We make commercial wok ranges and sell them through catering-equipment dealers. Small noodle shops and canteens now ask those dealers for a floor-standing gas stir-fry machine with a motor-driven drum, which one untrained cook can run.

1. Cooks 2.5 kg of food at a time, with the drum wall at 280 °C. Burner of at least 7 kW on natural gas at 20 mbar.
2. Drum speed adjustable up to 45 rpm, and 8 N m available when food sticks. Time, speed and flame are set from the front.
3. Empties into a dish 100 mm high at the front; the dish's place carries 50 N. The drum is then rinsed over the machine's own drain.
4. If the cook supplies the effort of emptying, 70 N at most. The drum stays at any angle it is left at, even with 250 N leaned on whatever moves it.
5. The drum comes out for scrubbing without tools.
6. Flue gas is kept away from the cook. No gas without a flame, or while the drum is tipped. To EN 203-1.
7. At most 450 mm wide with castors in line, 950 mm deep, and 1,650 mm high in every position. Work surface at 850 mm, level with our ranges; 200 mm clear below for mopping.
8. Under 80 kg, on wheels, and stable on a 10 degree slope.
9. Connects to G1/2 gas, G1/2 water, a 40 mm waste hose and a 230 V earthed socket; 115 W. Splash-proof to IP24.
10. 600 machines a year, at a factory cost of no more than 2,600 dollars, so that the dealer keeps his margin.
11. We have machining, sheet-metal, welding and assembly shops. Castings, mouldings, pressings, spinnings, springs, coatings, rubber and electronics come from regional suppliers.

**Design reasoning**

## How much drum fits in 450 mm

Loose food weighs about 0.6 kg a litre, so 2.5 kg needs 4.2 litres. Cradle, uprights, rear leg and handle add 140 mm to the drum's width. A 330 mm drum would make the machine 470 mm wide, so the drum is narrow and deep: 256 mm outside, 300 mm deep, 2.5 mm wall. With its axis 30° above level it holds 4.7 litres.

Food would cling to the wall at √(9.81 × cos 30° / 0.1255) = 8.2 rad/s, or 79 rpm. At 45 rpm it still falls, lifted by four 24 mm ribs.

Load cases:
- Lifting all the food at the wall: 25 N × cos 30° × 0.1255 m = 2.7 N m. Stuck food sets the 8 N m.
- Drum, spindle and food weigh about 10 kg; I allow 60 N more for a ladle. If the mouth carries it all on two supports at 45°, each takes (85 + 60) / (2 × cos 45°) = 103 N.
- Someone leaning on the handle: 250 N × 0.291 m = 73 N m.

## Choices that set the layout

| Question | Chosen | Rejected, and why |
|---|---|---|
| What tips the drum? | Hand lever with a lockable gas spring | A second gearmotor. 31 N m at 40°/s is 22 W, or 44 W through a half-efficient worm, on top of a full 115 W budget. It also costs a drive |
| What holds the mouth? | Two rollers under the rim | The spindle alone. A joint that lets go by hand has play: even along a full 25 mm hub, 0.3 mm is 3.6 mm at the mouth |
| Where does flue gas leave? | Rear collar, with a close ring round the mouth | An open mouth gap. Even 3 mm all round is 24 cm² facing the cook |
| What carries the cabinet? | 30 mm tube frame with 0.8 mm side skins | Load-bearing skins. Front and rear panels come off for service, so the two sides would need folded posts of their own to carry uprights and castors |

## Tipping by hand, and staying put

The pivot is 1,107 mm above the floor, 73 mm below the drum's axis and 136 mm behind its mouth. The cradle swings 60°, to 30° below level. The lip then hangs 130 mm above the dish grid.

Cradle, drum and food weigh on the pivot with an estimated 31 N m. The 160 N spring reaches about 200 N when compressed; on its shortest arm, 90 mm, it returns 18 N m. That leaves 13 N m: 13 / 0.233 = 56 N at the middle of the grip, where the hand squeezes the trigger. A lever 60 mm shorter would take 13 / 0.173 = 75 N there.

Locked, the spring bears 2,000 N × 0.090 m = 180 N m, against 73 + 31 = 104 N m. The 16 mm lever rod sees 250 N × 266 mm / 402 mm³ = 165 MPa where it leaves its hub; 304 yields at about 205 MPa. A trigger under the grip releases the lock. The spring stands rod down, with its seal and release head away from the hot cradle.

## A hot drum that comes out by hand

A bought 24 V, 60 W worm gearmotor gives 8 N m at 45 rpm. It drives a 25 mm spindle in two 6205 bearings, 60 mm apart. These carry about 200 N, against a static rating of several kilonewtons.

The drum's hub is a bayonet on the spindle's cross pin, held by a 115 N sprung plunger. Push the drum in 6 mm, turn it a quarter, and draw it out along two rails.

The mouth ring leaves 1.5 mm round the drum. At 280 °C in a cold cradle, the drum's radius grows 128 × 12e-6 × 260 = 0.40 mm, and the 45° rollers lift it 0.58 mm. With 0.3 mm out of round, 0.2 mm is left at the top. The rollers are bearings rated for 350 °C, on posts that can be adjusted.

## Flame, fumes and rinse water

Thirteen 0.65 mm jets give 13 × 0.332 mm² × 0.74 × 73 m/s × 34 MJ/m³ = 7.9 kW. Flue gas rises behind the drum's base to a collar with an outlet of 92 × 96 mm, or 88 cm², against 12 cm² at the mouth.

A bought burner control opens a double solenoid valve, sparks, and locks out after 5 s without flame. An inductive switch cuts the gas once the cradle leaves its rest. A folded apron below the mouth swings over the burner as the drum tips. A jet in the basin's floor rinses the drum.

## Pieces at 600 a year

This volume suits programmed cutting and folding. Only the basin gets a press tool, because a drawn bowl has rounded corners and no seams to scrub.

| Family | Material | Process, and what it asks of the shape |
|---|---|---|
| Deck, panels, fascia, shroud, covers | 304, 0.8–1.2 mm | Laser, brake or rolls, brushed: open profiles. The rear panel is punched for its louvres |
| Cradle plates and cheeks | 304, 1.5–4 mm | Laser, brake, TIG: seams open to the torch |
| Frame, legs | 304 tube | Sawn square, welded |
| Basin | 304, 1 mm | One draw: generous radii |
| Drum | DC01, 2.5 mm | Spun: round, with a 30 mm corner. Seasoned like a wok |
| Rim ring, ribs, hub | S235 | Rolled; laser; turned and milled. Welded to the drum |
| Spindle, trunnions, posts, pins | 304 | Turned; spindle seats ground |
| Manifold; nozzles and jets | 304; brass | Drilled square bar; turned |
| Bearing housing, knobs | 6061-T6 | Turned |

Bought: castors, pillow blocks, bearings, gas spring, gearmotor, valves, burner control, sensors, power supply and switches.

## Leads across the pivot

Supply and drive board sit in a vented box in the cabinet. One twelve-core lead, plugged at both ends, stands in a free arch behind the cradle, away from the flames. It carries motor, sensors, fan and earth. Gas runs in 8 mm copper pipe and never crosses the pivot. A 19 mm blanket behind a steel shield protects bearings and motor, and a fan cools them.

## Building it, and getting back in

1. Weld the cabinet; bolt on the uprights.
2. Fit control box, valves, fascia, pipes, burner and guard.
3. Weld the cradle; fit apron, rollers, spindle unit, motor, drum and shroud.
4. Lower the cradle on its pillow blocks; fit the lever, then the locked spring, which slides on without load.
5. Test for leaks, earth, stop circuit and flame lock-out; close the panels.

Four thumb screws free the shroud. The motor cover comes off without disturbing fan or socket.

## Check against the brief

| Target | Verdict |
|---|---|
| 2.5 kg | To be tested at 45 rpm: 4.7 litres for 4.2, but level with the lip and at rest. If the ribs throw food out, the drum must be deeper or steeper |
| 280 °C wall | To be tested |
| 7 kW | To be tested: 7.9 kW with the full 20 mbar at the jets, but valve, tap and pipes take some of that pressure. 7 kW needs 20 × (7 / 7.9)² = 15.7 mbar there; their losses must be added up, and the jets widened if they pass 4.3 mbar |
| 45 rpm, 8 N m | Motor meets it. The motor bridge is estimated at 98–121 °C when 8 N m lasts for long: to be tested |
| Front controls | Met: speed knob, gas knob, and keypad with display for the time |
| 100 mm dish | Met: 130 mm. The lip is only 8 mm inside the bowl, so the dish must be pushed right back |
| 50 N on the grid | Met with a dish in the middle, across three bars: (12.5 × 131 − 8.3 × 48) / 12.3 = 101 MPa in the grid's side rods, which carry the bars, against 205. All 50 N on one rod makes 202 |
| Rinsing over the drain | To be tested: the apron roofs the front nozzle row, but barely reaches the rear one. It ends 12 mm short of that row's far edge, so its last fold must grow by about 13 mm |
| 70 N effort | To be tested with a full drum: an estimated 13 / 0.233 = 56 N at the middle of the grip, and (34 − 18) / 0.233 = 69 N if the 31 N m turns out a tenth higher, both without the spring's friction. Above 70 N, it takes a stronger spring |
| Holds 250 N | Met: 180 N m against 104, and 165 MPa in the lever rod against 205 |
| Drum out without tools | Met, but it takes an estimated 130 N push with both hands |
| Flue gas, gas cut-off, EN 203-1 | To be tested |
| 450 × 950 × 1,650 mm | Met: 396 wide, about 835 deep with the front castors turned forward, about 1,475 high when pouring |
| 850 mm surface, 200 mm clear | Met: 850 and 255 |
| 80 kg | Met: the pieces add up to an estimated 69 kg |
| 10° slope | To be tested: with the front castors turned inward, the centre of mass must stay below about 790 mm. Its height has yet to be worked out, also with the drum tipped, which raises it; if it is too high, the front legs must move apart |
| Connections | Met: G1/2 on both valves, 40 mm drain pipe, earthed plug |
| 115 W | To be tested at 8 N m: 98 W at 24 V, through a supply assumed to be 86% efficient, is 114 W. The motor's peak of 9 N m takes 3.6 A instead of 3.2 A, so (98 + 0.4 × 24) / 0.86 = 125 W, but only for moments while food sticks; steady lifting of all the food takes 2.7 N m. The peak stays open: the bridge's limit must drop from 3.6 A to 3.2 A, unless the buyer, who has yet to be asked, allows it |
| IP24 | To be tested |
| 600 a year, 2,600 dollars | Not costed: parts and hours must be priced before release. Hand tipping, bought gas controls and a single press tool serve it; brushing the large sheets works against it |

One more margin is thin: the 0.2 mm left at the hot mouth. The roller posts must be set so that the cold drum sits 0.3 mm low, which leaves 0.5 mm. The gas spring's upper end is estimated at 76 °C, too near the limit of the usual seals for 80 °C. A spring that leaks could let go of a hot, tipped drum, so it is ordered with seals for 120 °C, perhaps at a higher price.

Release also waits for the spring maker's word that these seals suit the 2,000 N lock, and for a test of the pull with a full drum.

design.py (build123d, millimetres) builds the pieces and their assembly, and ends with product, the parts list, where each made piece names the folder of its shop programs. Its other words: bodies: what moves as one, the first standing still; joins: how the copies of a body hold; joints: a tree, each at 0 in the pose drawn; stops: copies that meet at the end of a range; loops: pins that close a linkage; couples: gears, screws, belts and cables; springs: their two ends; cables: drawn only; order: each copy with the way it comes from, and how far; show: about six seconds of the product at work; carries: the load of its use; yearly: how many are made in a year; spec: the ratings, loads, sizes and flows of such a product; drives: what moves each axis; tools: tool points with their payload. Part 1 of 5:

FILE: design.py
"""Floor-standing gas stir-fry machine: a motor-driven drum in a cradle that a hand lever tips over a basin."""

from itertools import accumulate, repeat
from math import asin, cos, degrees, radians, sin, sqrt, tan

from build123d import *


# ---- Cabinet (x across, y from the front panel backward, z from the floor) ----
WIDTH = 380
DEPTH = 760
UNDERSIDE = 255
DECK = 850
PANEL_T = 1
SKIN_T = 0.8  # side, front and rear panels
DECK_T = 1.2
EDGE_BREAK = 0.2  # brushed onto the cut edges that a hand meets
PLATE_T = 3
LEG_PLATE_T, FLOOR_T = 6, 1.5
TUBE, TUBE_WALL, TUBE_R = 30, 1.5, 2.5  # frame
FRAME_X = WIDTH / 2 - PANEL_T
FRAME_Y = 2  # fascia and rivet nut's head
FRAME_LOW, FRAME_TOP = UNDERSIDE + LEG_PLATE_T, DECK - DECK_T
RAIL_X, RAIL_Y = FRAME_X - TUBE / 2, FRAME_Y + TUBE / 2
SIDE_RAIL_L, CROSS_RAIL_L = DEPTH - 2 * FRAME_Y, 2 * (FRAME_X - TUBE)
POST_LOW = FRAME_LOW + TUBE
POST_L = FRAME_TOP - TUBE - POST_LOW
FLOOR = POST_LOW + FLOOR_T
SCREW_X, SCREW_Z = 180, (298, 558, 761)  # panel screws
PANEL_X = FRAME_X - 0.3  # half width of what lies between the side panels
LEG_D, LEG_WALL, LEG_X, LEG_Y = 50, 1.5, 149, 45
REAR_LEG_X = 163  # far apart and on fixed castors, so that it stands on a 10 degree slope
LEG_PLATE, LEG_PLATE_X = 85, 146.5
COLLAR_D, COLLAR_H, PLUG_H = 58, 8, 22
LEG_LOW, CASTOR_TURN = 136, -102
NOSE_Y, NOSE_Z, NOSE_R = -40, 785, 10
UPSTAND_Y, UPSTAND_Z = 742, 910
BEARER_Y, BEARER_H = (305, 540), 20
LOUVRE = (80, 12, 5)  # length, width and height
LOUVRE_PITCH, LOUVRE_COUNT, LOUVRE_Z = (110, 24), (3, 5), (400, 680)

# ---- Basin ----
BASIN_Y = 155
RIM = (324, 278, 20)  # across, along, corner radius
RIM_RISE, RIM_TOE, RIM_SLOPE = 3, 2, 4  # the rim is raised, and slopes down to a narrow toe on the deck
BOWL = (286, 240, 40)  # inside
BOWL_H, BOWL_R, LIP_R = 100, 14, 5
WELL_D, WELL_H, WELL_SLOPE = 72, 3, 6  # seat of the strainer
DRAIN_D, DRAIN_WALL, DRAIN_LOW = 40, 1.5, 260  # takes a 40 mm waste hose
DRAIN_CHAMFER = 0.4  # inside and outside the hose's end
DRAIN_TOP = DECK - BOWL_H - WELL_H
TAB_X, TAB_W, TAB_H = 28, 24, 25  # the strainer is lifted by this tab
RINSE_AT, RINSE_LEAN, RINSE_D = (17.5, 90), 25, 13.16  # a G1/4 nozzle in the bowl's floor aims between the grid's wires into the tipped drum
HOSE_BORE, HOSE_D, HOSE_TAIL = 9, 14, 14  # the braided rinse hose, and the length of its tails on valve and nozzle
GRID_X, GRID_Y, GRID_R, GRID_ROD = 136, 131, 12, 5
BAR_D, BAR_L, BAR_PITCH, BARS = 5, 274, 48, 5
WIRE_D, WIRE_L, WIRE_PITCH, WIRES = 3, 212, 35, 7
SET_DOWN = 0.04  # the wires sink into the bars as they are welded

# ---- Fascia (FASCIA has its origin in the middle of the sloping face, z toward the cook) ----
FASCIA_TOP, FASCIA_L, FASCIA_LEAN, FASCIA_LOW = 745, 116, 15, 611
FASCIA_Y, FASCIA_KNEE = -FASCIA_L * sin(radians(FASCIA_LEAN)), FASCIA_TOP - FASCIA_L * cos(radians(FASCIA_LEAN))
FASCIA = Location((0, FASCIA_Y / 2, (FASCIA_TOP + FASCIA_KNEE) / 2), (90 - FASCIA_LEAN, 0, 0))
KNOB_X, BUTTON_X, KEYPAD_X = 134, 49, -31
DIAL_D, DIAL_T, TICK_R, TICK_W, TICK_DEEP = 60, 2, (24.5, 28.5), 0.2, 0.3
SPEED_TICKS, GAS_TICKS = range(-60, 241, 30), (180, 215, 250)
SPEED_KNOB_D, SPEED_KNOB_H, SPEED_KNOB_Z, SPEED_SCREW_Z = 46, 19, 3, 11
FLUTES, FLUTE_D, FLUTE_R, FLUTE_H = 8, 10, 25, 5
GAS_KNOB_D, GAS_KNOB_H, GAS_KNOB_Z, GAS_SCREW_Z = 34, 24, 5.5, 6
WING_W, WING_H = 10, 9
BEZEL, OVERLAY, OVERLAY_T = (110, 66), (102, 58), 0.2
WINDOW, WINDOW_AT = (28, 21), (-11, 15)
KEY_D, KEYS = 12, [(-37, -19), (-19, -19), (-1, -19), (17, -19), (-19, -3), (-1, -3)]
BOARD_T, BOARD_HOLE, STANDOFF_H = 1.6, 3.2, 10  # boards
PANEL_BOARD, PANEL_BOARD_HOLES = (104, 60), (92, 48)
DRIVE_BOARD, DRIVE_BOARD_HOLES = (130, 84), (120, 74)
PANEL_PLUGS = {"drive board": (28, -6), "potentiometer": (-40, -5)}
DRIVE_PLUGS = {"supply": (-40, 32), "motor": (-38, -8), "cradle": (-35, -20), "burner": (-28, -33), "rest switch": (-41, -33),
               "panel": (31, -20), "run button": (38, -8), "rinse valve": (38, -31)}

# ---- Uprights ----
UPRIGHT_X, UPRIGHT_W, UPRIGHT_T = 173, 20, 1.5  # outer face, thickness, sheet
UPRIGHT_Y, UPRIGHT_L = 380, 170  # middle
UPRIGHT_H, CAP_H = 225, 12
FOOT_X, FOOT_H, KNEE_H = 105, 33, 50
SOLE_T, SOLE_L, SOLE_BOLT_X, SOLE_BOLT_Y = 8, 160, 135, 50
BLOCK_X = UPRIGHT_X - UPRIGHT_W / 2
CAP_TOP = DECK + UPRIGHT_H
RING_D, RING_WIRE, RING_Z = 33, 5, 912

# ---- Tilt axis ----
BLOCK_H, BLOCK_L, BLOCK_BOLTS, BLOCK_BASE, BLOCK_D, INSERT_D = 32, 112, 90, 12, 58, 33  # pillow block KP005
INSERT_IN, INSERT_OUT, GRUB_AT, GRUB_ANGLES = 7, 15, 11.5, (30, 150)  # from its middle: the inner ring's two faces, and its grub screws
PIVOT_Y, PIVOT_Z = 356, CAP_TOP + BLOCK_H
ELEVATION, TILT = 30, 60  # the cooking position, and the travel to pouring, where the lip hangs 8 mm inside the bowl
PIVOT_V, PIVOT_S = -73, -136  # the pivot below the drum's axis and behind its mouth
TRUNNION_D, TRUNNION_COLLAR, TRUNNION_SPIGOT = 25, 32, 4
KEYED_D, KEY_W, KEY_DEEP, KEY_ROOF = 20, 6, 3.5, 12.8  # DIN 6885 key on a 20 mm shaft
KEYWAY_PLAY = 0.07  # D10, so that the hubs slide on
LEVER_HUB_D, LEVER_HUB_L, LEVER_KEY_L = 50, 26, 22
LEVER_HUB_X = BLOCK_X + INSERT_OUT
LEVER_X, LEVER_KEY_X = LEVER_HUB_X + 10, LEVER_HUB_X + LEVER_HUB_L / 2
LEVER_ANGLE, LEVER_D, LEVER_ROOT, LEVER_L, LEVER_THREAD = 28, 16, 17, 278, 13
GRIP_D, GRIP_L = 22, 90
TRIGGER_PIVOT, TRIGGER_CABLE, TRIGGER_SWING = (-20, 6), (-32, -20), 20  # under the grip, from its inner end
# A lockable gas spring behind the right upright carries the cradle, and holds it at any angle until the trigger is squeezed.
# Its 2000 N lock bears 180 N m; at its full length it is the pouring stop, and goes on or off its pins without load.
# It stands rod down, with its seal and release head away from the hot cheek.
STRUT_L, STRUT_STROKE = 425, 150  # between its eyes
CRANK_R, CRANK_ANGLE, ANCHOR_Z = 135, -5, 880  # its pin on the cheek, from the rear upward, and its pin on the deck
ANCHOR_Y = PIVOT_Y + CRANK_R * cos(radians(CRANK_ANGLE + TILT)) + sqrt(STRUT_L**2 - (PIVOT_Z + CRANK_R * sin(radians(CRANK_ANGLE + TILT)) - ANCHOR_Z) ** 2)
LUG_W, LUG_T, LUG_X = 24, 6, FRAME_X - TUBE  # the lower pin's lug is welded to the side rail
EYE_X = 161  # the collars of both pins end here
PIN_D, PIN_COLLAR, PIN_SPIGOT_L, PIN_GROOVE, PIN_PLAY, PIN_TIP = 7.95, 14, 5, (6, 0.8), 0.5, 2  # groove for DIN 6799 6
BUFFER_D, BUFFER_H, BUFFER_STUD = 20, 10, 10  # short and stiff, so that the ledge stops above the rest switch
REST_X, REST_Y, REST_D, REST_L = 108, 518, 20, 50
REST_Z = DECK + REST_L + BUFFER_H
SWITCH_AT, SWITCH_D, SWITCH_L, SWITCH_GAP = (-70, REST_Y), 18, 80, 4  # the rest switch sees the cradle's ledge in its last degree only

# ---- Cradle and drum (CRADLE has its origin in the drum's mouth, z along the drum, y toward its top) ----
CRADLE = Location((0, PIVOT_Y, PIVOT_Z), (90 - ELEVATION, 0, 0)) * Pos(0, -PIVOT_V, -PIVOT_S)
DRUM_R, DRUM_T, DRUM_L, DRUM_CORNER = 128, 2.5, 300, 30  # it holds 4.7 litres as it cooks
RIM_T, RIM_W, RIM_RAMP = 3, 24, (2.2, 6)  # the ramp lifts the ring onto the rollers; its rise and length
RIB_H, RIB_T, RIB_FROM, RIB_TO, RIB_ANGLES = 24, 3, 15, DRUM_L - DRUM_CORNER - 5, (25, 70, 205, 250)
CHEEK_X, LINER_X, CHEEK_T, CHEEK_H = 151, 132, 2, 214
FRONT_S, FRONT_T, FRONT_LOW, HORN_R = -30, 1.5, 147, 62
BACK_S, BACK_T = -DRUM_L - 55, 4
HEEL_L = 75  # the cheeks are cut level here, to clear the feet of the uprights; air enters and water leaves
HEEL_V = HEEL_L * tan(radians(ELEVATION)) - CHEEK_H
PAD_D, PAD_TIP, PAD_T = 80, 20, 4  # inside the right cheek, from the trunnion to the gas spring's pin
GUIDE_S, GUIDE_V, GUIDE_GAP, GUIDE_BAR = (-70, -DRUM_L + DRUM_CORNER), -92, 2, 8  # the drum slides in and out on two rails
BACK_REAR = BACK_S - BACK_T
MOUTH_GAP, MOUTH_L, MOUTH_PLAY = 1.5, 30, 0.5  # the mouth ring's running gap to the drum, its length, and its play under the shroud
MOUTH_T = LINER_X - DRUM_R - MOUTH_GAP
SHROUD_R, SHROUD_SCREW_X, SHROUD_SCREW_S = LINER_X + MOUTH_PLAY + PANEL_T, 143, (-48, BACK_S + 25)
FLUE_S, FLUE_L, FLUE_ANGLE = BACK_S + 65, 90, 70  # the shroud's window, over the room behind the drum's base
FLUE_LAND, FLUE_FOOT, FLUE_LEAN, FLUE_SIDE = 3, 38, 20, 106  # its collar: land at each end, degrees from the top to a side's foot, a side's lean and length
SHIELD_R, SHIELD_LOW, SHIELD_GAP, SHIELD_BORE = 131, 145, 19, 44
SHIELD_SCREWS = [(x, v) for x in (-105, 105) for v in (-110, 50)]
APRON_TOP, APRON_FACETS = 134, ((36, 0), (27, 30), (45, 65), (19, 85))  # each facet's length and slope
APRON_STUD = (115, -141)
ROLLER_D, ROLLER_BORE, ROLLER_W, ROLLER_ANGLES, ROLLER_LIFT = 28, 12, 8, (225, 315), 14  # bearing 6001
ROLLER_R = DRUM_R + RIM_T + ROLLER_D / 2
LEDGE_X, LEDGE_L = 124, 48  # the back plate's ledge lies on the buffers
LEDGE_V = PIVOT_V + (REST_Z - PIVOT_Z - (BACK_S - PIVOT_S) * sin(radians(ELEVATION))) / cos(radians(ELEVATION))

# ---- Spin drive
# The drum's base is closed, and a bayonet behind it takes the spindle's cross pin. A sprung plunger keeps the pin in the hub's groove:
# push the drum in 6 mm, turn it a quarter, and draw it out. The hub rocks on its short land, so that the rollers alone set the mouth.
HUB_D, HUB_L, HUB_BORE, HUB_CONE = 58, 25, 24, 1.5
HUB_RECESS_D, HUB_RECESS_L = 48, 16
ENTRY, CATCH_W, CATCH_DEEP = (47, 9), 8.3, 5  # the slot that the pin enters by, and the groove across it
CROSS_PIN_D, CROSS_PIN_L = 8, 40
CROSS_PIN_S = -DRUM_L - HUB_RECESS_L - CATCH_DEEP + CROSS_PIN_D / 2
PUSH, PLUNGER_RUN_OUT = 6, 2  # the plunger's travel inward and outward
NOSE_D, NOSE_TIP, NOSE_CONE, NOSE_BORE = HUB_BORE - 0.3, 17, 5, 14
PLUNGER_D, PLUNGER_L, PLUNGER_SLOT_W = NOSE_BORE - 0.2, 28, 8.4
SPRING_WIRE, SPRING_D, SPRING_COILS, SPRING_FREE, SPRING_L = 2.2, 13, 17, 67, 55  # 115 N, against a full drum's weight and a ladle's push
SLINGER_D, SLINGER_T, SLINGER_BOSS, SLINGER_L = 42, 1.5, 30, 8
BEARING_BORE, BEARING_D, BEARING_W, BEARING_SPAN = 25, 52, 15, 60  # bearing 6205
HOUSING_D, HOUSING_L, HOUSING_SPIGOT, SPIGOT_L, HOUSING_PCD = 85, 89, 54, 2.3, 68
SPACER_WALL = 3
SEAT = 7  # from the housing's front face to the first bearing
BEARING_S = BACK_REAR - SEAT
SPINDLE_COLLAR, SOCKET_L = 30, 28
SPINDLE_S = -DRUM_L - HUB_L - PUSH - 1 - SLINGER_L  # the shoulder behind the slinger
SPINDLE_NOSE = -DRUM_L - PUSH - SPINDLE_S
SPINDLE_L = SPINDLE_S - (BEARING_S - BEARING_SPAN - BEARING_W) + 2
GEARBOX, GEARBOX_L, MOTOR_D, MOTOR_L, WORM_OFFSET = 80, 50, 58, 88, 25
MOTOR_SHAFT_D, MOTOR_SHAFT_L, MOTOR_KEY_W, MOTOR_KEY_L, MOTOR_KEY_ROOF = 15, 25, 5, 16, 9.8
GEARBOX_S = BACK_REAR - HOUSING_L
COVER_X, COVER_V, COVER_H, COVER_FLANGE, COVER_T = 65, (-95, 136), 147, 17, 1
COVER_SCREWS = [(x, v) for x in (-75, 75) for v in (-86, 90)]
COVER_RETURN, RETURN_SCREWS = 18, [(-55, -60), (-55, 100)]
FAN_AT, GRILLE_PITCH, GRILLE_SLOTS, GRILLE_W = (70, -48), 7, (30, 46, 54, 56, 54, 46, 30), 5  # on the cover's side: its air cools plate, housing, sensor and motor
SENSOR_AT, CUT_OUT_AT, BOND_AT = (25, 75), (-10, 112), (10, -82)
SIGHT_D, SIGHT_WALL, SIGHT_REAR, SIGHT_FRONT, PURGE_D = 16, 2.5, 22, 3, 6  # the sensor looks through a tube, which the fan's air keeps clear of flue gas
COVER_SOCKET, DECK_SOCKET, SOCKET_D = (-55, -55), (-140, 700), 20  # the ends of the cradle's lead

# ---- Burner and gas train ----
GUARD_X, GUARD_Y, GUARD_L, GUARD_H, GUARD_FLANGE = 89, 320, 105, 100, 15
GUARD_SCREW = (98, 385)
LABEL, LABEL_Z, LABEL_T = (92, 44), 40, 0.3
MANIFOLD_Y, MANIFOLD_L, MANIFOLD_W, MANIFOLD_H, END_D, END_T = 392, 168, 40, 40, 26, 2
GALLERY_D, GALLERY_Z, NOZZLE_TAP = 20, 14, (12, 1, 16)  # thread, pitch and depth
NOZZLE_PITCH, NOZZLE_ROW = 24, 11
NOZZLES = [(k * NOZZLE_PITCH, -NOZZLE_ROW) for k in range(-3, 4)] + [((k + 0.5) * NOZZLE_PITCH, NOZZLE_ROW) for k in range(-3, 3)]
NOZZLE_D, NOZZLE_H, NOZZLE_THREAD, MIXER_D, MIXER_FLOOR, AIR_D, AIR_Z = 16, 50, 14, 8, 4, 6, 6
JET_D, JET_L, JET_TOP, JET_SHANK, JET_BORE, JET_HEAD = 0.65, 2, 7.5, 5, 2.5, (7, 1.5)  # 13 jets give 7.9 kW on natural gas at 20 mbar
ROD_X, LEAD_Y, SHELF_W, SHELF_T = NOZZLE_PITCH, 331, 22, 1.5
# Both rods lean over a nozzle of the front row: the spark jumps 4 mm to its mouth, and the flame rod's tip stands in its flame.
SHELF = Location((0, MANIFOLD_Y - NOZZLE_ROW - 26, DECK + MANIFOLD_H + NOZZLE_H - 10), (-45, 0, 0))
BURNER_STUD_X, PIPE_X, INLET_D, INLET_L, INLET_SPIGOT = 45, 66, 18, 22, 3
PIPE_D, PIPE_WALL, PIPE_R, PORT_D, PORT_L, PIPE_IN = 8, 1, 16, 12, 12, 6  # M12x1 compression ports for 8 mm tube
CONE_D, CONE_ANGLE = 9.5, 24  # their seat for the olive, DIN 3861 LL 8
CONE_L = (CONE_D - PIPE_D - 0.1) / 2 / tan(radians(CONE_ANGLE / 2))
TAP, TAP_SCREWS, TAP_PORT = (26, 56, 50), 23, (11, -35)
GAS_VALVE_AT, GAS_VALVE_W, GAS_VALVE_L, GAS_VALVE_PORT = (135, 620), 36, 84, 26
GAS_VALVE_SCREW, GAS_BOSS = 32, (28, 16)  # two screws take the torque of making the gas joint, in a G1/2 boss under the floor
WATER_VALVE_AT, MAINS_AT, CONTROL_AT, TETHER_X = (135, 520), (-55, 700), (-100, 270), 70
G12_D, G12_PITCH, G12_HOLE = 20.96, 1.814, 21.5  # G1/2 pipe thread

# ---- Control box
BOX = Pos(-55, 490, FLOOR)
BOX_X, BOX_Y, BOX_FOOT, TRAY_Z, BOX_H = 80, 150, 19, 20, 92
BOX_SCREWS = [(x, y) for x in (-92, 92) for y in (-120, 120)]
SUPPLY_AT, BREAKER_AT, DRIVE_BOARD_AT = (-25, 35), (52, 40), (0, -92)
HEAT_BLOCK, HEAT_BLOCK_AT, HEAT_BLOCK_TAPS = (35, 30, 8), (-16, -93), [(-12, 0), (12, 0)]  # under the motor bridge, clear of the board's pins
EARTH_AT, BONDING_AT, CABINET_EARTH_AT = (52, 120), (52, 136), (0, 672)  # the last on the floor panel
BOX_GROMMETS, BOX_GROMMET_Z = [(-35, -1), (35, -1), (0, 1)], 60  # x, and which end

# ---- Holes for bought parts ----
SHIELD_STANDOFF_D, STUD_HOLE = 7.1, 4
RIVNUT_HOLE, CLINCH_HOLE, STANDOFF_D, GLAND_HOLE, POT_HOLE, BUTTON_HOLE, SPARK_HOLE = 6, 5.4, 4.2, 16.2, 7.3, 19.2, 8.3
CONTROL_EAR, BREAKER_HOLE, SUPPLY_HOLES = 34, 28, (77, 105)
CONTROL_SCREWS = [(CONTROL_AT[0] + x * CONTROL_EAR, CONTROL_AT[1]) for x in (-1, 1)]
GAS_VALVE_SCREWS = [(GAS_VALVE_AT[0], GAS_VALVE_AT[1] + y * GAS_VALVE_SCREW) for y in (-1, 1)]
BREAKER_SCREWS = [(BREAKER_AT[0], BREAKER_AT[1] + y * BREAKER_HOLE) for y in (-1, 1)]
HEAT_BLOCK_SCREWS = [(HEAT_BLOCK_AT[0] + x, HEAT_BLOCK_AT[1] + y) for x, y in HEAT_BLOCK_TAPS]
SUPPLY_SCREWS = [(SUPPLY_AT[0] + x * SUPPLY_HOLES[0] / 2, SUPPLY_AT[1] + y * SUPPLY_HOLES[1] / 2) for x in (-1, 1) for y in (-1, 1)]

LOW = (Align.CENTER, Align.CENTER, Align.MIN)
HIGH = (Align.CENTER, Align.CENTER, Align.MAX)


# ======== Sketch helpers ========
def polar(radius, angle):
    return radius * cos(radians(angle)), radius * sin(radians(angle))


def grid(size):
    """The four corners of a centred rectangle."""
    return [(i * size[0] / 2, j * size[1] / 2) for i in (-1, 1) for j in (-1, 1)]


def rounded_line(corners, radii):
    """The straights and arcs through corners; each inner corner has its radius."""
    edges, here = [], corners[0]
    for before, corner, after, radius in zip(corners, corners[1:], corners[2:], radii):
        come, go = (corner - before).normalized(), (after - corner).normalized()
        back = radius * tan(radians(come.get_angle(go)) / 2)
        edges.append(Edge.make_line(here, corner - come * back))
        here = corner + go * back
        if radius:
            edges.append(Edge.make_tangent_arc(corner - come * back, come, here))
    return edges + [Edge.make_line(here, corners[-1])]


def outline(corners, plane=Plane.XY):
    """A closed outline through corners (u, v) or (u, v, radius); the first corner is sharp."""
    points = [Vector(*c[:2]) for c in corners]
    return plane * Face(Wire(rounded_line(points + points[:1], [c[2] if len(c) > 2 else 0 for c in corners[1:]])))


def folded(corners, t, plane):
    """The section of a folded sheet. One face runs through corners (u, v) or (u, v, inside radius), and the metal lies to its left."""
    points = [Vector(*c[:2]) for c in corners]
    left = [Vector(a.Y - b.Y, b.X - a.X).normalized() for a, b in zip(points, points[1:])]
    inside = [c[2] if len(c) > 2 else t for c in corners[1:-1]]
    turns_left = [a.cross(b).Z > 0 for a, b in zip(left, left[1:])]
    mitres = [left[0], *((a + b) / (1 + a.dot(b)) for a, b in zip(left, left[1:])), left[-1]]
    others = [p + m * t for p, m in zip(points, mitres)]
    near = rounded_line(points, [r + t * turn for r, turn in zip(inside, turns_left)])
    far = rounded_line(others, [r + t * (not turn) for r, turn in zip(inside, turns_left)])
    return plane * Face(Wire([*near, Edge.make_line(points[-1], others[-1]), *far[::-1], Edge.make_line(others[0], points[0])]))


def half_section(corners):
    """Half the section of a round piece, from corners (radius, z)."""
    return outline(corners, Plane.XZ)


def rod_path(corners, radius):
    return Wire(rounded_line([Vector(c) for c in corners], [radius] * len(corners)))


def break_edges(sheet, t, size):
    """Breaks the outline and the openings of the sheet being built on both its faces; round holes stay. A size of 0 leaves it as cut."""
    through = {edge for edge in sheet.edges().filter_by(GeomType.LINE) if abs(edge.length - t) < 0.01}
    cut_faces = [face for face in sheet.faces() if through & set(face.edges())]
    if size:
        chamfer([edge for face in cut_faces for edge in face.edges() if edge not in through and not edge.is_closed], size)


def across_x(x):
    """The plane across the machine at x: u is y, v is z."""
    return Plane.YZ.offset(x)


def across_y(y):
    """The plane at y: u is x, v is z, and its normal points to the front."""
    return Plane.XZ.offset(-y)


# ======== Catalogue parts ========
CASTOR_D = 100  # wheel diameter
CASTOR_W = 32  # tread width
CASTOR_H = 128  # height from the floor to the head's top
CASTOR_OFF = 36  # axle's distance from the swivel axis
CASTOR_HEAD = 50  # swivel head diameter
CASTOR_CUP = 5  # height of the head's fixed cup
CASTOR_T = 2.5  # sheet thickness of the fork
CASTOR_KING = 12  # diameter of the king pin
CASTOR_STEM = 12  # stem diameter
CASTOR_STEML = 25  # stem length above the head
CASTOR_HUB = 36  # room between the fork's legs, the hub's length
CASTOR_AXLE = 8  # axle diameter
CASTOR_PEDAL = 62  # reach of the pedal behind the axle


def make_castor_head():
    with BuildPart() as head:
        Cylinder(CASTOR_HEAD / 2, CASTOR_CUP, align=HIGH)
        fillet(head.edges().sort_by(Axis.Z)[-1], CASTOR_CUP * 0.5)
        Cylinder(CASTOR_KING / 2, CASTOR_CUP + CASTOR_T + 2.4, align=HIGH)
        with Locations((0, 0, -CASTOR_CUP - CASTOR_T - 0.4)):
            Cylinder(CASTOR_KING / 2 + 2.5, 2, align=HIGH)  # the king pin's riveted end, under the fork
        Cylinder(CASTOR_STEM / 2, CASTOR_STEML, align=LOW)
        chamfer(head.edges().sort_by(Axis.Z)[-1], 1)
    return head.part


def castor_fork(brake, trail=CASTOR_OFF):
    top = -CASTOR_CUP - 0.2
    axle = CASTOR_D / 2 - CASTOR_H
    with BuildPart() as fork:
        with BuildSketch(Plane.XY.offset(top)):
            Circle(CASTOR_HEAD / 2)
            Rectangle(CASTOR_HEAD * 0.7, CASTOR_HUB + 2 * CASTOR_T)
        extrude(amount=-CASTOR_T)
        for s in (-1, 1):  # the legs trail back to the axle
            with BuildSketch(Plane.XZ.offset(s * (CASTOR_HUB + CASTOR_T) / 2)):
                with Locations((0, top - CASTOR_T / 2)):
                    Rectangle(CASTOR_HEAD * 0.7, CASTOR_T)
                with Locations((trail, axle)):
                    Circle(CASTOR_AXLE * 1.3)
                make_hull()
            extrude(amount=CASTOR_T / 2, both=True)
        if brake:  # the pedal lies over the wheel, drawn released
            with BuildSketch(Plane.XZ):
                with Locations((trail, axle)):
                    Circle(CASTOR_D / 2 + 4.5)
                    Circle(CASTOR_D / 2 + 2, mode=Mode.SUBTRACT)
                    with Locations((0, CASTOR_D / 2)):
                        Rectangle(CASTOR_D * 0.54, CASTOR_D * 0.3, mode=Mode.INTERSECT)
                with Locations((trail + CASTOR_PEDAL, axle + CASTOR_D * 0.42 + 1.5)):
                    Rectangle(CASTOR_PEDAL - CASTOR_D * 0.25, 3, align=(Align.MAX, Align.MIN))
            extrude(amount=CASTOR_HUB / 2, both=True)
        with Locations(Location((trail, 0, axle), (90, 0, 0))):
            Cylinder(CASTOR_AXLE / 2, CASTOR_HUB + 2 * CASTOR_T)
            Cylinder(CASTOR_AXLE * 0.85, CASTOR_HUB + 2 * CASTOR_T + CASTOR_AXLE * 0.8)  # axle heads
            Cylinder(CASTOR_AXLE * 0.85, CASTOR_HUB, mode=Mode.SUBTRACT)
            Cylinder(CASTOR_AXLE / 2, CASTOR_HUB)
        Cylinder(CASTOR_KING / 2 + 0.1, 2 * (CASTOR_CUP + CASTOR_T + 0.2), mode=Mode.SUBTRACT)
    return fork.part


def make_fixed_castor_fork():  # its bolt, tightened once the wheel points ahead, is drawn as one with it
    with BuildPart() as fork:
        add(castor_fork(True, 0))
        Cylinder(CASTOR_HEAD / 2, CASTOR_CUP + CASTOR_T, align=HIGH)
        extrude(hexagon(18, -CASTOR_CUP - CASTOR_T), -7.5)
        Cylinder(CASTOR_STEM / 2, CASTOR_STEML, align=LOW)
    return fork.part


def make_castor_wheel():
    with BuildPart() as wheel:
        with Locations(Location((CASTOR_OFF, 0, CASTOR_D / 2 - CASTOR_H), (90, 0, 0))):
            Cylinder(CASTOR_D / 2, CASTOR_W)
            fillet(wheel.edges().filter_by(GeomType.CIRCLE), CASTOR_W * 0.2)
            Cylinder(CASTOR_D * 0.37, CASTOR_W, mode=Mode.SUBTRACT)
            Cylinder(CASTOR_D * 0.37, CASTOR_W * 0.5)  # the wheel's web, set in from the tread
            Cylinder(CASTOR_AXLE * 1.15, CASTOR_HUB - 0.4)
            Cylinder(CASTOR_AXLE / 2 + 0.1, CASTOR_HUB, mode=Mode.SUBTRACT)
    return wheel.part


RIVNUT_D = 4  # thread
RIVNUT_BODY = 5.9  # body diameter
RIVNUT_HEAD = 9  # head diameter
RIVNUT_HT = 1  # head thickness
RIVNUT_L = 11  # whole length before setting
RIVNUT_TL = 4.5  # threaded length, at the far end
RIVNUT_NECK = 4.7  # bore of the thin-walled neck


def make_rivet_nut():  # drawn before its neck folds behind the wall
    with BuildPart() as nut:
        Cylinder(RIVNUT_HEAD / 2, RIVNUT_HT, align=LOW)
        Cylinder(RIVNUT_BODY / 2, RIVNUT_L - RIVNUT_HT, align=HIGH)
        chamfer(nut.faces().sort_by(Axis.Z)[0].edges(), 0.4)
        with Locations((0, 0, (RIVNUT_HT - RIVNUT_L) / 2 - 0.3)):
            with PolarLocations(RIVNUT_BODY / 2, 24):  # straight knurl
                Box(0.3, 0.06 * RIVNUT_BODY, RIVNUT_L - RIVNUT_HT - 0.6, mode=Mode.SUBTRACT)
        Cylinder(RIVNUT_D / 2, 3 * RIVNUT_L, mode=Mode.SUBTRACT)
        with Locations((0, 0, RIVNUT_HT - RIVNUT_L + RIVNUT_TL)):  # the neck that folds
            Cylinder(RIVNUT_NECK / 2, RIVNUT_L, align=LOW, mode=Mode.SUBTRACT)
    return nut.part


PSU_L = 129  # length
PSU_W = 97  # width
PSU_H = 30  # height
PSU_HOLES = [[-52.5, -38.5], [-52.5, 38.5], [52.5, -38.5], [52.5, 38.5]]  # threaded holes in the base, x and y
PSU_THREAD = 3  # their thread
PSU_SCREW_IN = 2  # how deep a screw may enter the base
PSU_ENDS = 7  # screw terminals
PSU_PITCH = 9.5  # terminals, centre to centre
PSU_SIDE = -PSU_W / 2 + 3 + PSU_ENDS * PSU_PITCH / 2  # middle of the terminals
PSU_PINS = ["L", "N", "earth", "0 V", "0 V", "24 V", "24 V"]  # in turn, toward the trimmer
PSU_STEP = 17  # length of the terminals' end
PSU_VENTS = [12, 10]  # ventilation holes along and across
PSU_VENT_X = -8.5  # middle of the ventilation holes


def make_power_supply():
    edge = PSU_L / 2 - PSU_STEP  # the cover ends here, the terminals begin
    with BuildPart() as supply:
        with Locations((-PSU_STEP / 2, 0, 0)):
            Box(PSU_L - PSU_STEP, PSU_W, PSU_H, align=LOW)
        Box(PSU_L, PSU_W, 1.5, align=LOW)
        with Locations((edge + PSU_STEP / 2 - 1, PSU_SIDE, 0)):
            Box(PSU_STEP - 2, PSU_ENDS * PSU_PITCH + 1.5, PSU_H - 13, align=LOW)
        with Locations(*[(edge + PSU_STEP / 2 - 1, PSU_SIDE + (k - PSU_ENDS / 2) * PSU_PITCH, 0) for k in range(PSU_ENDS + 1)]):
            Box(PSU_STEP - 2, 1.5, PSU_H - 5, align=LOW)
        with Locations(*[(edge + PSU_STEP / 2, PSU_SIDE + (k + 0.5 - PSU_ENDS / 2) * PSU_PITCH, PSU_H - 13) for k in range(PSU_ENDS)]):
            Cylinder(PSU_PITCH * 0.35, 2.5, align=LOW)  # terminal screws
        with Locations(*[(edge + PSU_STEP / 2, PSU_SIDE + (k + 0.5 - PSU_ENDS / 2) * PSU_PITCH, PSU_H - 10.5) for k in range(PSU_ENDS)]):
            Box(PSU_PITCH * 0.6, 1, 1.6, mode=Mode.SUBTRACT)
        with Locations(Location((edge, PSU_W / 2 - 5, PSU_H / 2), (0, 90, 0))):
            Cylinder(2.5, 4, align=LOW)  # trims the output voltage
        with Locations((PSU_VENT_X, 0, PSU_H)):
            with GridLocations(8, 8, *PSU_VENTS):
                Cylinder(2.5, 2, mode=Mode.SUBTRACT)
        with Locations(*[(x, y, 0) for x, y in PSU_HOLES]):
            Cylinder(PSU_THREAD / 2, PSU_SCREW_IN, align=LOW, mode=Mode.SUBTRACT)
    return supply.part


def make_supply_terminal_cover():
    edge = PSU_L / 2 - PSU_STEP
    with BuildPart() as cover:
        with Locations((edge + 0.3, PSU_SIDE, PSU_H - 0.5)):
            Box(PSU_STEP - 0.3, PSU_ENDS * PSU_PITCH + 1.5, 1.2, align=(Align.MIN, Align.CENTER, Align.MAX))
        with Locations((PSU_L / 2, PSU_SIDE, PSU_H - 0.5)):
            Box(1.2, PSU_ENDS * PSU_PITCH + 1.5, 7, align=(Align.MAX, Align.CENTER, Align.MAX))
    return cover.part


POT_D = 16.5  # body diameter
POT_DEPTH = 8.5  # body depth behind the panel
POT_BUSH = 7  # bush thread, major diameter
POT_BUSH_L = 7  # bush length from the panel's back
POT_SHAFT = 6  # shaft diameter
POT_LEN = 20  # shaft's end from the panel's back
POT_FLATS = [[4.5, 10]]  # flat on a D shaft: thickness left, length
POT_NUT = 10  # nut across flats
POT_PANEL = 2  # panel thickness for which the nut is drawn
POT_TAB_Y = 7.8  # locating tab, from the shaft's axis along x
POT_LUG = 5  # lug spacing
POT_REACH = 17.5  # lug ends from the shaft's axis


def make_pot_body():
    with BuildPart() as body:
        with Locations((0, 0, -POT_DEPTH / 2)):
            Cylinder(POT_D / 2, POT_DEPTH)
        fillet(body.edges().sort_by(Axis.Z)[0], 0.8)
        with Locations((0, -POT_REACH / 2 + 2.5, -2.6)):  # the track's board, with the lugs riveted on
            Box(3 * POT_LUG - 1, POT_REACH - 5, 1.4)
        with Locations(*[(x, -POT_REACH / 2, -3.55) for x in (-POT_LUG, 0, POT_LUG)]):
            Box(2.2, POT_REACH, 0.5)
        with Locations(*[(x, 1 - POT_REACH, -3.55) for x in (-POT_LUG, 0, POT_LUG)]):
            Cylinder(0.6, 1, mode=Mode.SUBTRACT)
        with Locations((0, 0, POT_BUSH_L / 2)):
            Cylinder(POT_BUSH / 2, POT_BUSH_L)
        chamfer(body.edges().sort_by(Axis.Z)[-1], 0.3)
        with Locations((POT_TAB_Y, 0, 0.5)):
            Box(0.9, 2.4, 2)  # bent from the front plate
        with Locations((0, 0, -1.5)):
            Cylinder(POT_SHAFT / 2 + 0.06, POT_BUSH_L + 2, align=LOW, mode=Mode.SUBTRACT)
    return body.part


def make_pot_shaft():
    with BuildPart() as shaft:
        with Locations((0, 0, POT_LEN / 2 - 0.7)):
            Cylinder(POT_SHAFT / 2, POT_LEN + 1.4)
        chamfer(shaft.edges().sort_by(Axis.Z)[-1], 0.5)
        for thick, length in POT_FLATS:
            with Locations((0, thick - POT_SHAFT / 2 + 5, POT_LEN - length / 2)):
                Box(10, 10, length, mode=Mode.SUBTRACT)
    return shaft.part


def make_pot_nut():
    with BuildPart() as nut:
        with BuildSketch(Plane.XY.offset(POT_PANEL)):
            Circle(POT_NUT / 2 + 0.8)  # washer
        extrude(amount=0.5)
        with BuildSketch(Plane.XY.offset(POT_PANEL + 0.5)):
            RegularPolygon(POT_NUT / 2, 6, major_radius=False)
        extrude(amount=2)
        with Locations((0, 0, POT_PANEL)):
            Cylinder(POT_BUSH / 2 + 0.03, 10, mode=Mode.SUBTRACT)
    return nut.part


BUTTON_BARREL = 19  # barrel thread, major diameter
BUTTON_HEAD = 22  # head diameter
BUTTON_HEAD_H = 2  # head height
BUTTON_BUTTON = 14.5  # button diameter
BUTTON_RAISE = 0.3  # how far the button stands above the head
BUTTON_TRAVEL = 2.5  # button travel
BUTTON_THREAD_L = 16  # threaded length behind the panel's front
BUTTON_DEPTH = 30  # depth behind the panel's front, without the tabs
BUTTON_TABS = [[-4.75, 0], [0, 0], [4.75, 0]]  # tabs' places, x and y
BUTTON_TAB_L = 7  # tab length
BUTTON_NUT = 22  # nut across flats
BUTTON_PANEL = 2  # panel thickness for which the nut is drawn


def make_button_body():
    with BuildPart() as body:
        with Locations((0, 0, BUTTON_HEAD_H / 2)):
            Cylinder(BUTTON_HEAD / 2, BUTTON_HEAD_H)
        chamfer(body.edges().sort_by(Axis.Z)[-1], 0.8)
        with Locations((0, 0, -BUTTON_THREAD_L / 2)):
            Cylinder(BUTTON_BARREL / 2, BUTTON_THREAD_L)
        with Locations((0, 0, -BUTTON_DEPTH / 2)):
            Cylinder(BUTTON_BARREL / 2 - 1, BUTTON_DEPTH)  # plastic switch block
        with Locations(*[(x, y, -BUTTON_DEPTH - BUTTON_TAB_L / 2) for x, y in BUTTON_TABS]):
            Box(0.5, 2.8, BUTTON_TAB_L)
        with Locations(*[Location((x, y, -BUTTON_DEPTH - BUTTON_TAB_L + 2), (0, 90, 0)) for x, y in BUTTON_TABS]):
            Cylinder(0.6, 1, mode=Mode.SUBTRACT)
        with Locations((0, 0, BUTTON_HEAD_H - 2.6 - BUTTON_TRAVEL)):
            Cylinder(BUTTON_BUTTON / 2 + 0.1, 9, align=LOW, mode=Mode.SUBTRACT)
    return body.part


def make_button_cap():
    with BuildPart() as button:
        with Locations((0, 0, BUTTON_HEAD_H - 2.5)):
            Cylinder(BUTTON_BUTTON / 2, 2.5 + BUTTON_RAISE, align=LOW)
        fillet(button.edges().sort_by(Axis.Z)[-1], 0.25)
    return button.part


def make_button_nut():
    with BuildPart() as nut:
        with BuildSketch(Plane.XY.offset(-BUTTON_PANEL)):
            RegularPolygon(BUTTON_NUT / 2, 6, major_radius=False)
            Circle(BUTTON_BARREL / 2 + 0.04, mode=Mode.SUBTRACT)
        extrude(amount=-3)
    return nut.part


BALL_D = 32  # ball diameter
BALL_H = 29  # height over the flat
BALL_M = 8  # thread diameter
BALL_DEPTH = 14.5  # usable thread depth, at least


def make_ball_knob():
    with BuildPart() as ball:
        with Locations((0, 0, BALL_H - BALL_D / 2)):
            Sphere(BALL_D / 2)
        with Locations((0, 0, -BALL_D)):
            Cylinder(BALL_D, BALL_D, align=LOW, mode=Mode.SUBTRACT)  # the flat
        Cylinder(BALL_M / 2, BALL_DEPTH + 1, align=LOW, mode=Mode.SUBTRACT)
        chamfer(ball.edges().group_by(Axis.Z)[0].sort_by(SortBy.RADIUS)[0], 0.08 * BALL_M)
    return ball.part


SPARK_ROD = 5  # ceramic diameter
SPARK_UP = 15  # ceramic above z = 0
SPARK_DOWN = 20  # ceramic below z = 0
SPARK_WIRE = 1.5  # sparking wire's diameter
SPARK_TIP = 12  # height of the wire's bend above the ceramic
SPARK_BEND = 6  # reach of the bent tip from the axis
SPARK_PLUG = 2.4  # round terminal's diameter
SPARK_PLUG_L = 9  # terminal's length
SPARK_D = 8  # thread's major diameter
SPARK_THREAD_PITCH = 1  # thread pitch
SPARK_HEX = 12  # across flats, bush and nut
SPARK_HEX_H = 4  # height of the bush's hexagon
SPARK_THREAD = 10  # thread length
SPARK_NUT_H = 3  # nut height
SPARK_WALL = 1.5  # plate thickness as drawn


def make_spark_ceramic():
    with BuildPart() as ceramic:
        with Locations((0, 0, -SPARK_DOWN)):
            Cylinder(SPARK_ROD / 2, SPARK_UP + SPARK_DOWN, align=LOW)
        chamfer(ceramic.edges().group_by(Axis.Z)[-1], 0.5)
        chamfer(ceramic.edges().group_by(Axis.Z)[0], 0.5)
        with Locations((0, 0, -SPARK_DOWN)):
            Cylinder(SPARK_WIRE / 2, SPARK_UP + SPARK_DOWN, align=LOW, mode=Mode.SUBTRACT)
    return ceramic.part


def make_spark_wire():
    top = SPARK_UP + SPARK_TIP - SPARK_WIRE / 2
    with BuildPart() as wire:
        with BuildLine() as way:
            FilletPolyline((0, 0, -SPARK_DOWN), (0, 0, top), (-SPARK_BEND, 0, top), radius=SPARK_WIRE * 1.2)
        with BuildSketch(Plane.XY.offset(-SPARK_DOWN)):
            Circle(SPARK_WIRE / 2)
        sweep()
        with Locations((0, 0, -SPARK_DOWN)):
            Cylinder(SPARK_PLUG / 2, SPARK_PLUG_L, align=HIGH)  # the terminal
        chamfer(wire.edges().group_by(Axis.Z)[0], 0.5)
    return wire.part


def make_spark_bush():
    with BuildPart() as bush:
        with BuildSketch():
            RegularPolygon(SPARK_HEX / 2, 6, major_radius=False)
        extrude(amount=SPARK_HEX_H)
        Cylinder(SPARK_D / 2, SPARK_THREAD, align=HIGH)  # the thread, at its major diameter
        chamfer(bush.edges().group_by(Axis.Z)[0], SPARK_THREAD_PITCH / 2)
        with Locations((0, 0, SPARK_HEX_H)):
            Cylinder(SPARK_ROD / 2 + 0.7, 1, align=LOW)  # rolled on the ceramic
        Cylinder(SPARK_ROD / 2, 40, mode=Mode.SUBTRACT)
    return bush.part


def make_spark_nut():
    with BuildPart() as nut:
        with BuildSketch(Plane.XY.offset(-SPARK_WALL - SPARK_NUT_H)):
            RegularPolygon(SPARK_HEX / 2, 6, major_radius=False)
            Circle(SPARK_D / 2 + 0.02, mode=Mode.SUBTRACT)
        extrude(amount=SPARK_NUT_H)
    return nut.part


STRUT_ROD = 10  # lockable gas spring: rod diameter
STRUT_TUBE = 22  # tube diameter
STRUT_NECK = 14  # eye's middle to its shoulder
STRUT_BODY = 216  # tube length
STRUT_GUIDE = 22  # length of the rod's guide, which the piston meets
STRUT_PIN = 8.1  # hole in the eye
STRUT_EYE = 18  # eye's outer diameter
STRUT_T = 10  # eye's thickness
STRUT_HEAD = (26, 22, 20)  # release head
STRUT_CABLE = (STRUT_L - 27, 20, 15)  # mouth of the head's socket for the Bowden cable
BOWDEN_R = 50  # the cable's bend into that socket


def strut_eye(x, way):
    with BuildPart() as eye:  # a flat eye at x, its neck pointing along way
        with Locations((x, 0, 0)):
            Cylinder(STRUT_EYE / 2, STRUT_T)
            with Locations((way * STRUT_NECK / 2, 0, 0)):
                Box(STRUT_NECK, 12, STRUT_T)
            Hole(STRUT_PIN / 2)
    return eye.part


def make_gas_spring_tube():
    with BuildPart() as tube:
        with Locations(Location((STRUT_NECK, 0, 0), (0, 90, 0))):
            Cylinder(STRUT_TUBE / 2, STRUT_BODY, align=LOW)
        chamfer(tube.edges().filter_by(GeomType.CIRCLE), 1.5)
        with Locations(Location((STRUT_NECK + 6, 0, 0), (0, 90, 0))):
            Cylinder(STRUT_TUBE / 2 - 1.5, STRUT_BODY - STRUT_GUIDE - 6, align=LOW, mode=Mode.SUBTRACT)
            Cylinder(STRUT_ROD / 2 + 0.05, STRUT_BODY, align=LOW, mode=Mode.SUBTRACT)
        add(strut_eye(0, 1))
    return tube.part


def make_gas_spring_rod():
    """At the spring's full length, with piston and release head."""
    piston, (x, y, z) = STRUT_NECK + STRUT_BODY - STRUT_GUIDE, STRUT_CABLE
    with BuildPart() as rod:
        with Locations((STRUT_L - STRUT_NECK, 0, 0)):
            Box(*STRUT_HEAD, align=(Align.MAX, Align.CENTER, Align.CENTER))
        chamfer(rod.edges().filter_by(Axis.X), 1.5)
        with Locations((x, 0, z - 1)):
            Box(14, STRUT_HEAD[1] - 4, 12)
        with Locations(Location((x, 0, z), (-90, 0, 0))):
            Cylinder(4, y, align=LOW)
        with Locations(Location((piston, 0, 0), (0, 90, 0))):
            Cylinder(STRUT_ROD / 2, STRUT_L - STRUT_NECK - piston, align=LOW)
            Cylinder(STRUT_TUBE / 2 - 1.55, 10, align=HIGH)
        add(strut_eye(STRUT_L, -1))
    return rod.part


FAN_S = 60  # side of the square frame
FAN_T = 25  # depth of the frame
FAN_P = 50  # pitch of the four screw holes
FAN_HOLE = 4.3  # screw hole
FAN_FLANGE = 4  # thickness of each of the two flanges
FAN_BORE = 57  # air duct's inner diameter
FAN_HUB = 31  # rotor hub's diameter
FAN_BLADES = 7  # blades
FAN_ARM = 3  # depth of the struts that hold the motor


def make_fan():  # it blows toward -z; the rotor is drawn as one with the frame, with flat blades
    with BuildPart() as fan:
        with BuildSketch(Plane.XY, Plane.XY.offset(FAN_T - FAN_FLANGE)):
            RectangleRounded(FAN_S, FAN_S, 4)
        extrude(amount=FAN_FLANGE)
        Cylinder(FAN_S / 2 - 0.2, FAN_T, align=LOW)
        Hole(FAN_BORE / 2)
        Cylinder(FAN_HUB / 2, FAN_T - 1, align=LOW)
        with PolarLocations((FAN_BORE + FAN_HUB) / 4, 3, -90):
            Box((FAN_BORE - FAN_HUB) / 2 + 1.5, 4, FAN_ARM, align=LOW)
        with PolarLocations((FAN_BORE + FAN_HUB) / 4 - 2.5, FAN_BLADES):
            with Locations(Location((0, 0, (FAN_T + FAN_ARM) / 2), (50, 0, 0))):
                Box((FAN_BORE - FAN_HUB) / 2 + 2, 16, 1)
        with Locations(*grid((FAN_P, FAN_P))):
            Hole(FAN_HOLE / 2)
    return fan.part


CLIP_T = 2  # ring thickness
CLIP_LUG = 6.7  # height of the lugs, across the ring
CLIP_B = 4.7  # ring's width opposite the gap
CLIP_HOLE = 2.5  # plier holes
CLIP_GROOVE = 55  # groove diameter
CLIP_GAP = 7.6  # gap between the lugs, fitted

def make_circlip():
    outer = CLIP_GROOVE / 2  # it presses on the groove's floor
    reach, across = outer - CLIP_LUG + CLIP_HOLE, CLIP_GAP / 2 + CLIP_HOLE  # a plier hole from the middle of the ring, and of the gap
    turn = asin(across / reach)
    with BuildPart() as ring:
        with BuildSketch() as flat:
            Circle(outer + CLIP_B)
            with Locations((0, -0.2 * CLIP_B)):
                Circle(outer - 0.8 * CLIP_B, mode=Mode.SUBTRACT)  # off centre: the ring thins towards its lugs
            with Locations(Location((0, 0, 0), (0, 0, degrees(turn)))):
                with Locations((-CLIP_GAP / 4, -outer)):
                    Rectangle(2 * CLIP_HOLE + CLIP_GAP / 2, 2 * CLIP_LUG)
            mirror(about=Plane.YZ)
            Circle(outer, mode=Mode.INTERSECT)
            Rectangle(CLIP_GAP, 2 * outer, align=(Align.CENTER, Align.MAX), mode=Mode.SUBTRACT)
            fillet(flat.vertices(), 0.2 * CLIP_B)
            with Locations(*[(side * across, -reach * cos(turn)) for side in (-1, 1)]):
                Circle(CLIP_HOLE / 2, mode=Mode.SUBTRACT)  # for the pliers
        extrude(amount=CLIP_T)
    return ring.part


SEAL_D = 25  # shaft diameter
SEAL_OD = 40  # outer diameter, of the housing's bore
SEAL_W = 7  # width


def make_shaft_seal():
    r, h, w = SEAL_D / 2, (SEAL_OD - SEAL_D) / 2, SEAL_W  # h is the room between shaft and housing
    ring = [(0.93, 0), (1, 0.1), (1, 0.9), (0.93, 1), (0.76, 1), (0.72, 0.95), (0.72, 0.28)]
    # the lip touches the shaft at 0.72 of the width: steep (45 deg) on the oil side, shallow (25 deg) on the air side
    lip = [(0.3, 0.28), (0.25, 0.42), (0.3, 0.56), (0.3, 0.76), (0.36, 0.8), (0.36, 0.88), (0.3, 0.95), (0.23, 0.95), (0, 0.72), (0.205, 0.28), (0.22, 0)]
    with BuildPart() as seal:
        with BuildSketch(Plane.XZ):
            with BuildLine():
                Polyline(*[(r + a * h, b * w) for a, b in ring], *[(r + a * w, b * w) for a, b in lip], close=True)
            make_face()
            with Locations((r + 0.34 * w, 0.66 * w)):
                Circle(0.07 * w)  # the garter spring, in its groove, a little to the air side of the edge
        revolve(axis=Axis.Z)
    return seal.part


GLAND_D = 16  # entry thread, major diameter
GLAND_TL = 8  # length of the entry thread, from the hexagon
GLAND_RING = 1  # sealing ring under the hexagon, squeezed
GLAND_S = 19  # spanner size of body and dome nut
GLAND_H = 23  # height above the panel, tightened
GLAND_HEX = 5.5  # top of the body's hexagon above the panel
GLAND_NECK = 16.1  # neck inside the dome nut
GLAND_SEAL = 13.2  # outside of the seal
GLAND_CMAX = 10  # thickest cable
GLAND_NS = 22  # spanner size of the locknut
GLAND_NT = 5  # thickness of the locknut
GLAND_PANEL = 2  # panel between sealing ring and locknut, as drawn


def gland_hexagon(s, z, h):
    with BuildPart() as hexagon:
        with Locations((0, 0, z)):
            Cylinder(0.578 * s, h, align=LOW)
        chamfer(hexagon.faces().sort_by(Axis.Z)[-1].edges(), 0.05 * s)
        with BuildSketch(Plane.XY.offset(z)):
            RegularPolygon(s / 2, 6, major_radius=False)
        extrude(amount=h, mode=Mode.INTERSECT)
    return hexagon.part


def make_gland_body():
    r, top, end = GLAND_D / 2, 0.66 * GLAND_H, GLAND_RING - GLAND_TL
    with BuildPart() as body:
        add(gland_hexagon(GLAND_S, GLAND_RING, GLAND_HEX - GLAND_RING))
        with BuildSketch(Plane.XZ):  # entry thread below, neck for the dome nut above
            Polygon((0, end), (r - 0.7, end), (r, end + 0.7), (r, GLAND_RING + 0.5), (GLAND_NECK / 2, GLAND_RING + 0.5), (GLAND_NECK / 2, top), (0, top), align=None)
        revolve(axis=Axis.Z)
        with BuildSketch(Plane.XZ):  # cable bore, and the pocket of the seal
            Polygon((0, -GLAND_TL - 1), (GLAND_CMAX / 2 + 0.4, -GLAND_TL - 1), (GLAND_CMAX / 2 + 0.4, GLAND_HEX),
                    (GLAND_SEAL / 2, GLAND_HEX), (GLAND_SEAL / 2, top + 1), (0, top + 1), align=None)
        revolve(axis=Axis.Z, mode=Mode.SUBTRACT)
    return body.part


def make_gland_seal():
    with BuildPart() as seal:
        with BuildSketch(Plane.XZ):
            Polygon((GLAND_CMAX / 2, GLAND_HEX), (GLAND_SEAL / 2 - 0.05, GLAND_HEX), (GLAND_SEAL / 2 - 0.05, 0.7 * GLAND_H),
                    (GLAND_CMAX / 2 + 0.6, 0.93 * GLAND_H), (GLAND_CMAX / 2, 0.93 * GLAND_H), align=None)
        revolve(axis=Axis.Z)
        with BuildSketch():  # the sealing ring under the hexagon
            Circle(GLAND_S / 2)
            Circle(GLAND_D / 2 + 0.1, mode=Mode.SUBTRACT)
        extrude(amount=GLAND_RING)
    return seal.part


def make_gland_dome_nut():
    low, mouth = GLAND_HEX + 1, GLAND_CMAX / 2 + 0.7
    with BuildPart() as nut:
        add(gland_hexagon(GLAND_S, low, 0.64 * GLAND_H - low))
        with BuildSketch(Plane.XZ):  # the rounded dome
            with BuildLine():
                Polyline((0, low), (0.48 * GLAND_S, low), (0.48 * GLAND_S, 0.7 * GLAND_H))
                RadiusArc((0.48 * GLAND_S, 0.7 * GLAND_H), (mouth + 0.5, GLAND_H), -0.42 * GLAND_S)
                Polyline((mouth + 0.5, GLAND_H), (0, GLAND_H), (0, low))
            make_face()
        revolve(axis=Axis.Z)
        with BuildSketch(Plane.XZ):  # thread, then the cone that squeezes the seal
            Polygon((0, low - 1), (GLAND_NECK / 2 + 0.05, low - 1), (GLAND_NECK / 2 + 0.05, 0.67 * GLAND_H), (GLAND_SEAL / 2, 0.7 * GLAND_H + 0.1),
                    (mouth, 0.93 * GLAND_H), (mouth, GLAND_H + 1), (0, GLAND_H + 1), align=None)
        revolve(axis=Axis.Z, mode=Mode.SUBTRACT)
    return nut.part


def make_gland_locknut():
    with BuildPart() as nut:
        add(gland_hexagon(GLAND_NS, GLAND_PANEL, GLAND_NT), rotation=(180, 0, 0))
        Cylinder(GLAND_D / 2 + 0.05, 4 * GLAND_H, mode=Mode.SUBTRACT)
    return nut.part


# ======== Cabinet ========
def frame_tube(length):
    with BuildPart() as tube:
        with BuildSketch():
            RectangleRounded(TUBE, TUBE, TUBE_R)
            RectangleRounded(TUBE - 2 * TUBE_WALL, TUBE - 2 * TUBE_WALL, TUBE_R - TUBE_WALL, mode=Mode.SUBTRACT)
        extrude(amount=length)
    return tube.part


def round_stock(d, length, wall=0):
    with BuildPart() as stock:
        with BuildSketch():
            Circle(d / 2)
            if wall:
                Circle(d / 2 - wall, mode=Mode.SUBTRACT)
        extrude(amount=length)
    return stock.part


def make_side_rail():
    return frame_tube(SIDE_RAIL_L)


def make_cross_rail():
    return frame_tube(CROSS_RAIL_L)


POST_HOLES = [(SCREW_X - RAIL_X, -TUBE / 2, z - POST_LOW) for z in SCREW_Z]


def corner_post(hand):
    with BuildPart() as post:
        add(frame_tube(POST_L))
        with Locations(*[Location((hand * x, y, z), (90, 0, 0)) for x, y, z in POST_HOLES]):
            Hole(RIVNUT_HOLE / 2, TUBE_WALL + 1)
    return post.part


def make_right_post():
    return corner_post(1)


def make_left_post():
    return corner_post(-1)


def make_leg_plate():
    with BuildPart() as plate:
        with BuildSketch():
            RectangleRounded(LEG_PLATE, LEG_PLATE, 3)
            Circle(4, mode=Mode.SUBTRACT)  # vents the leg
        extrude(amount=LEG_PLATE_T)
    return plate.part


def make_leg():
    return round_stock(LEG_D, UNDERSIDE - LEG_LOW, LEG_WALL)


PLUG_R = LEG_D / 2 - LEG_WALL - 0.15
LEG_PLUG = [(PLUG_R - 1, PLUG_H), (PLUG_R, PLUG_H - 1), (PLUG_R, COLLAR_H), (COLLAR_D / 2 - 1, COLLAR_H), (COLLAR_D / 2, COLLAR_H - 1), (COLLAR_D / 2, 0)]


def make_leg_plug():
    with BuildPart() as plug:
        revolve(half_section([(0, PLUG_H), *LEG_PLUG, (0, 0)]), Axis.Z)
        Hole(CASTOR_STEM / 2)  # M12 for the castor's stem
    return plug.part


def make_floor_panel():
    box_screws = [(BOX * Pos(*at)).position for at in BOX_SCREWS]
    with BuildPart() as panel:
        with BuildSketch():
            with Locations((0, DEPTH / 2)):
                Rectangle(2 * FRAME_X - 1, SIDE_RAIL_L - 1)
                with Locations(*grid((2 * RAIL_X, DEPTH - 2 * RAIL_Y))):
                    Rectangle(TUBE + 2, TUBE + 2, mode=Mode.SUBTRACT)
            with Locations((0, BASIN_Y)):
                Circle(DRAIN_D / 2 + 1, mode=Mode.SUBTRACT)
            with Locations(GAS_VALVE_AT):
                Circle(GAS_BOSS[0] / 2 + 0.5, mode=Mode.SUBTRACT)
            with Locations(WATER_VALVE_AT):
                Circle(G12_HOLE / 2, mode=Mode.SUBTRACT)
            with Locations(MAINS_AT):
                Circle(GLAND_HOLE / 2, mode=Mode.SUBTRACT)
            with Locations(*[(p.X, p.Y) for p in box_screws], *CONTROL_SCREWS):
                Circle(CLINCH_HOLE / 2, mode=Mode.SUBTRACT)
            with Locations(*GAS_VALVE_SCREWS):
                Circle(2.65, mode=Mode.SUBTRACT)
            with Locations(CABINET_EARTH_AT):
                Circle(STUD_HOLE / 2, mode=Mode.SUBTRACT)
        extrude(amount=FLOOR_T)
    return panel.part


def make_side_panel(edge_break=EDGE_BREAK):
    """Its front edge closes the ends of the nose and the fascia."""
    nose_y, nose_z, top = NOSE_Y + DECK_T, NOSE_Z + DECK_T, UPSTAND_Z - DECK_T
    edge = [(0, UNDERSIDE), (DEPTH, UNDERSIDE), (DEPTH, top), (UPSTAND_Y + DECK_T, top, DECK_T), (UPSTAND_Y + DECK_T, FRAME_TOP),
            (nose_y, FRAME_TOP, NOSE_R - DECK_T), (nose_y, nose_z, DECK_T), (0, nose_z), (0, FASCIA_TOP), (FASCIA_Y, FASCIA_KNEE),
            (FASCIA_Y, FASCIA_LOW, 2 * PANEL_T), (0, FASCIA_LOW)]
    with BuildPart() as panel:
        extrude(outline(edge, Plane.YZ), SKIN_T, dir=(1, 0, 0))
        break_edges(panel, SKIN_T, edge_break)
    return panel.part


SOLE_BOLTS = [(x * SOLE_BOLT_X, UPRIGHT_Y + y * SOLE_BOLT_Y) for x in (-1, 1) for y in (-1, 1)]
RESTS = [(-REST_X, REST_Y), (REST_X, REST_Y)]
BURNER_STUDS = [(-BURNER_STUD_X, MANIFOLD_Y), (BURNER_STUD_X, MANIFOLD_Y)]
GUARD_SCREWS = [(x * GUARD_SCREW[0], GUARD_SCREW[1]) for x in (-1, 1)]
LEADS = [(-ROD_X, LEAD_Y), (ROD_X, LEAD_Y)]
LEAD_GROMMET, BOX_GROMMET = (9, 4, DECK_T + PLATE_T), (20, 15, PANEL_T)  # hole, bore and panel
DECK_HOLES = [(9, SOLE_BOLTS + RESTS), (INLET_D + 9, [(PIPE_X, MANIFOLD_Y)]), (LEAD_GROMMET[0], LEADS), (SWITCH_D + 0.5, [SWITCH_AT])]  # through deck and bearer
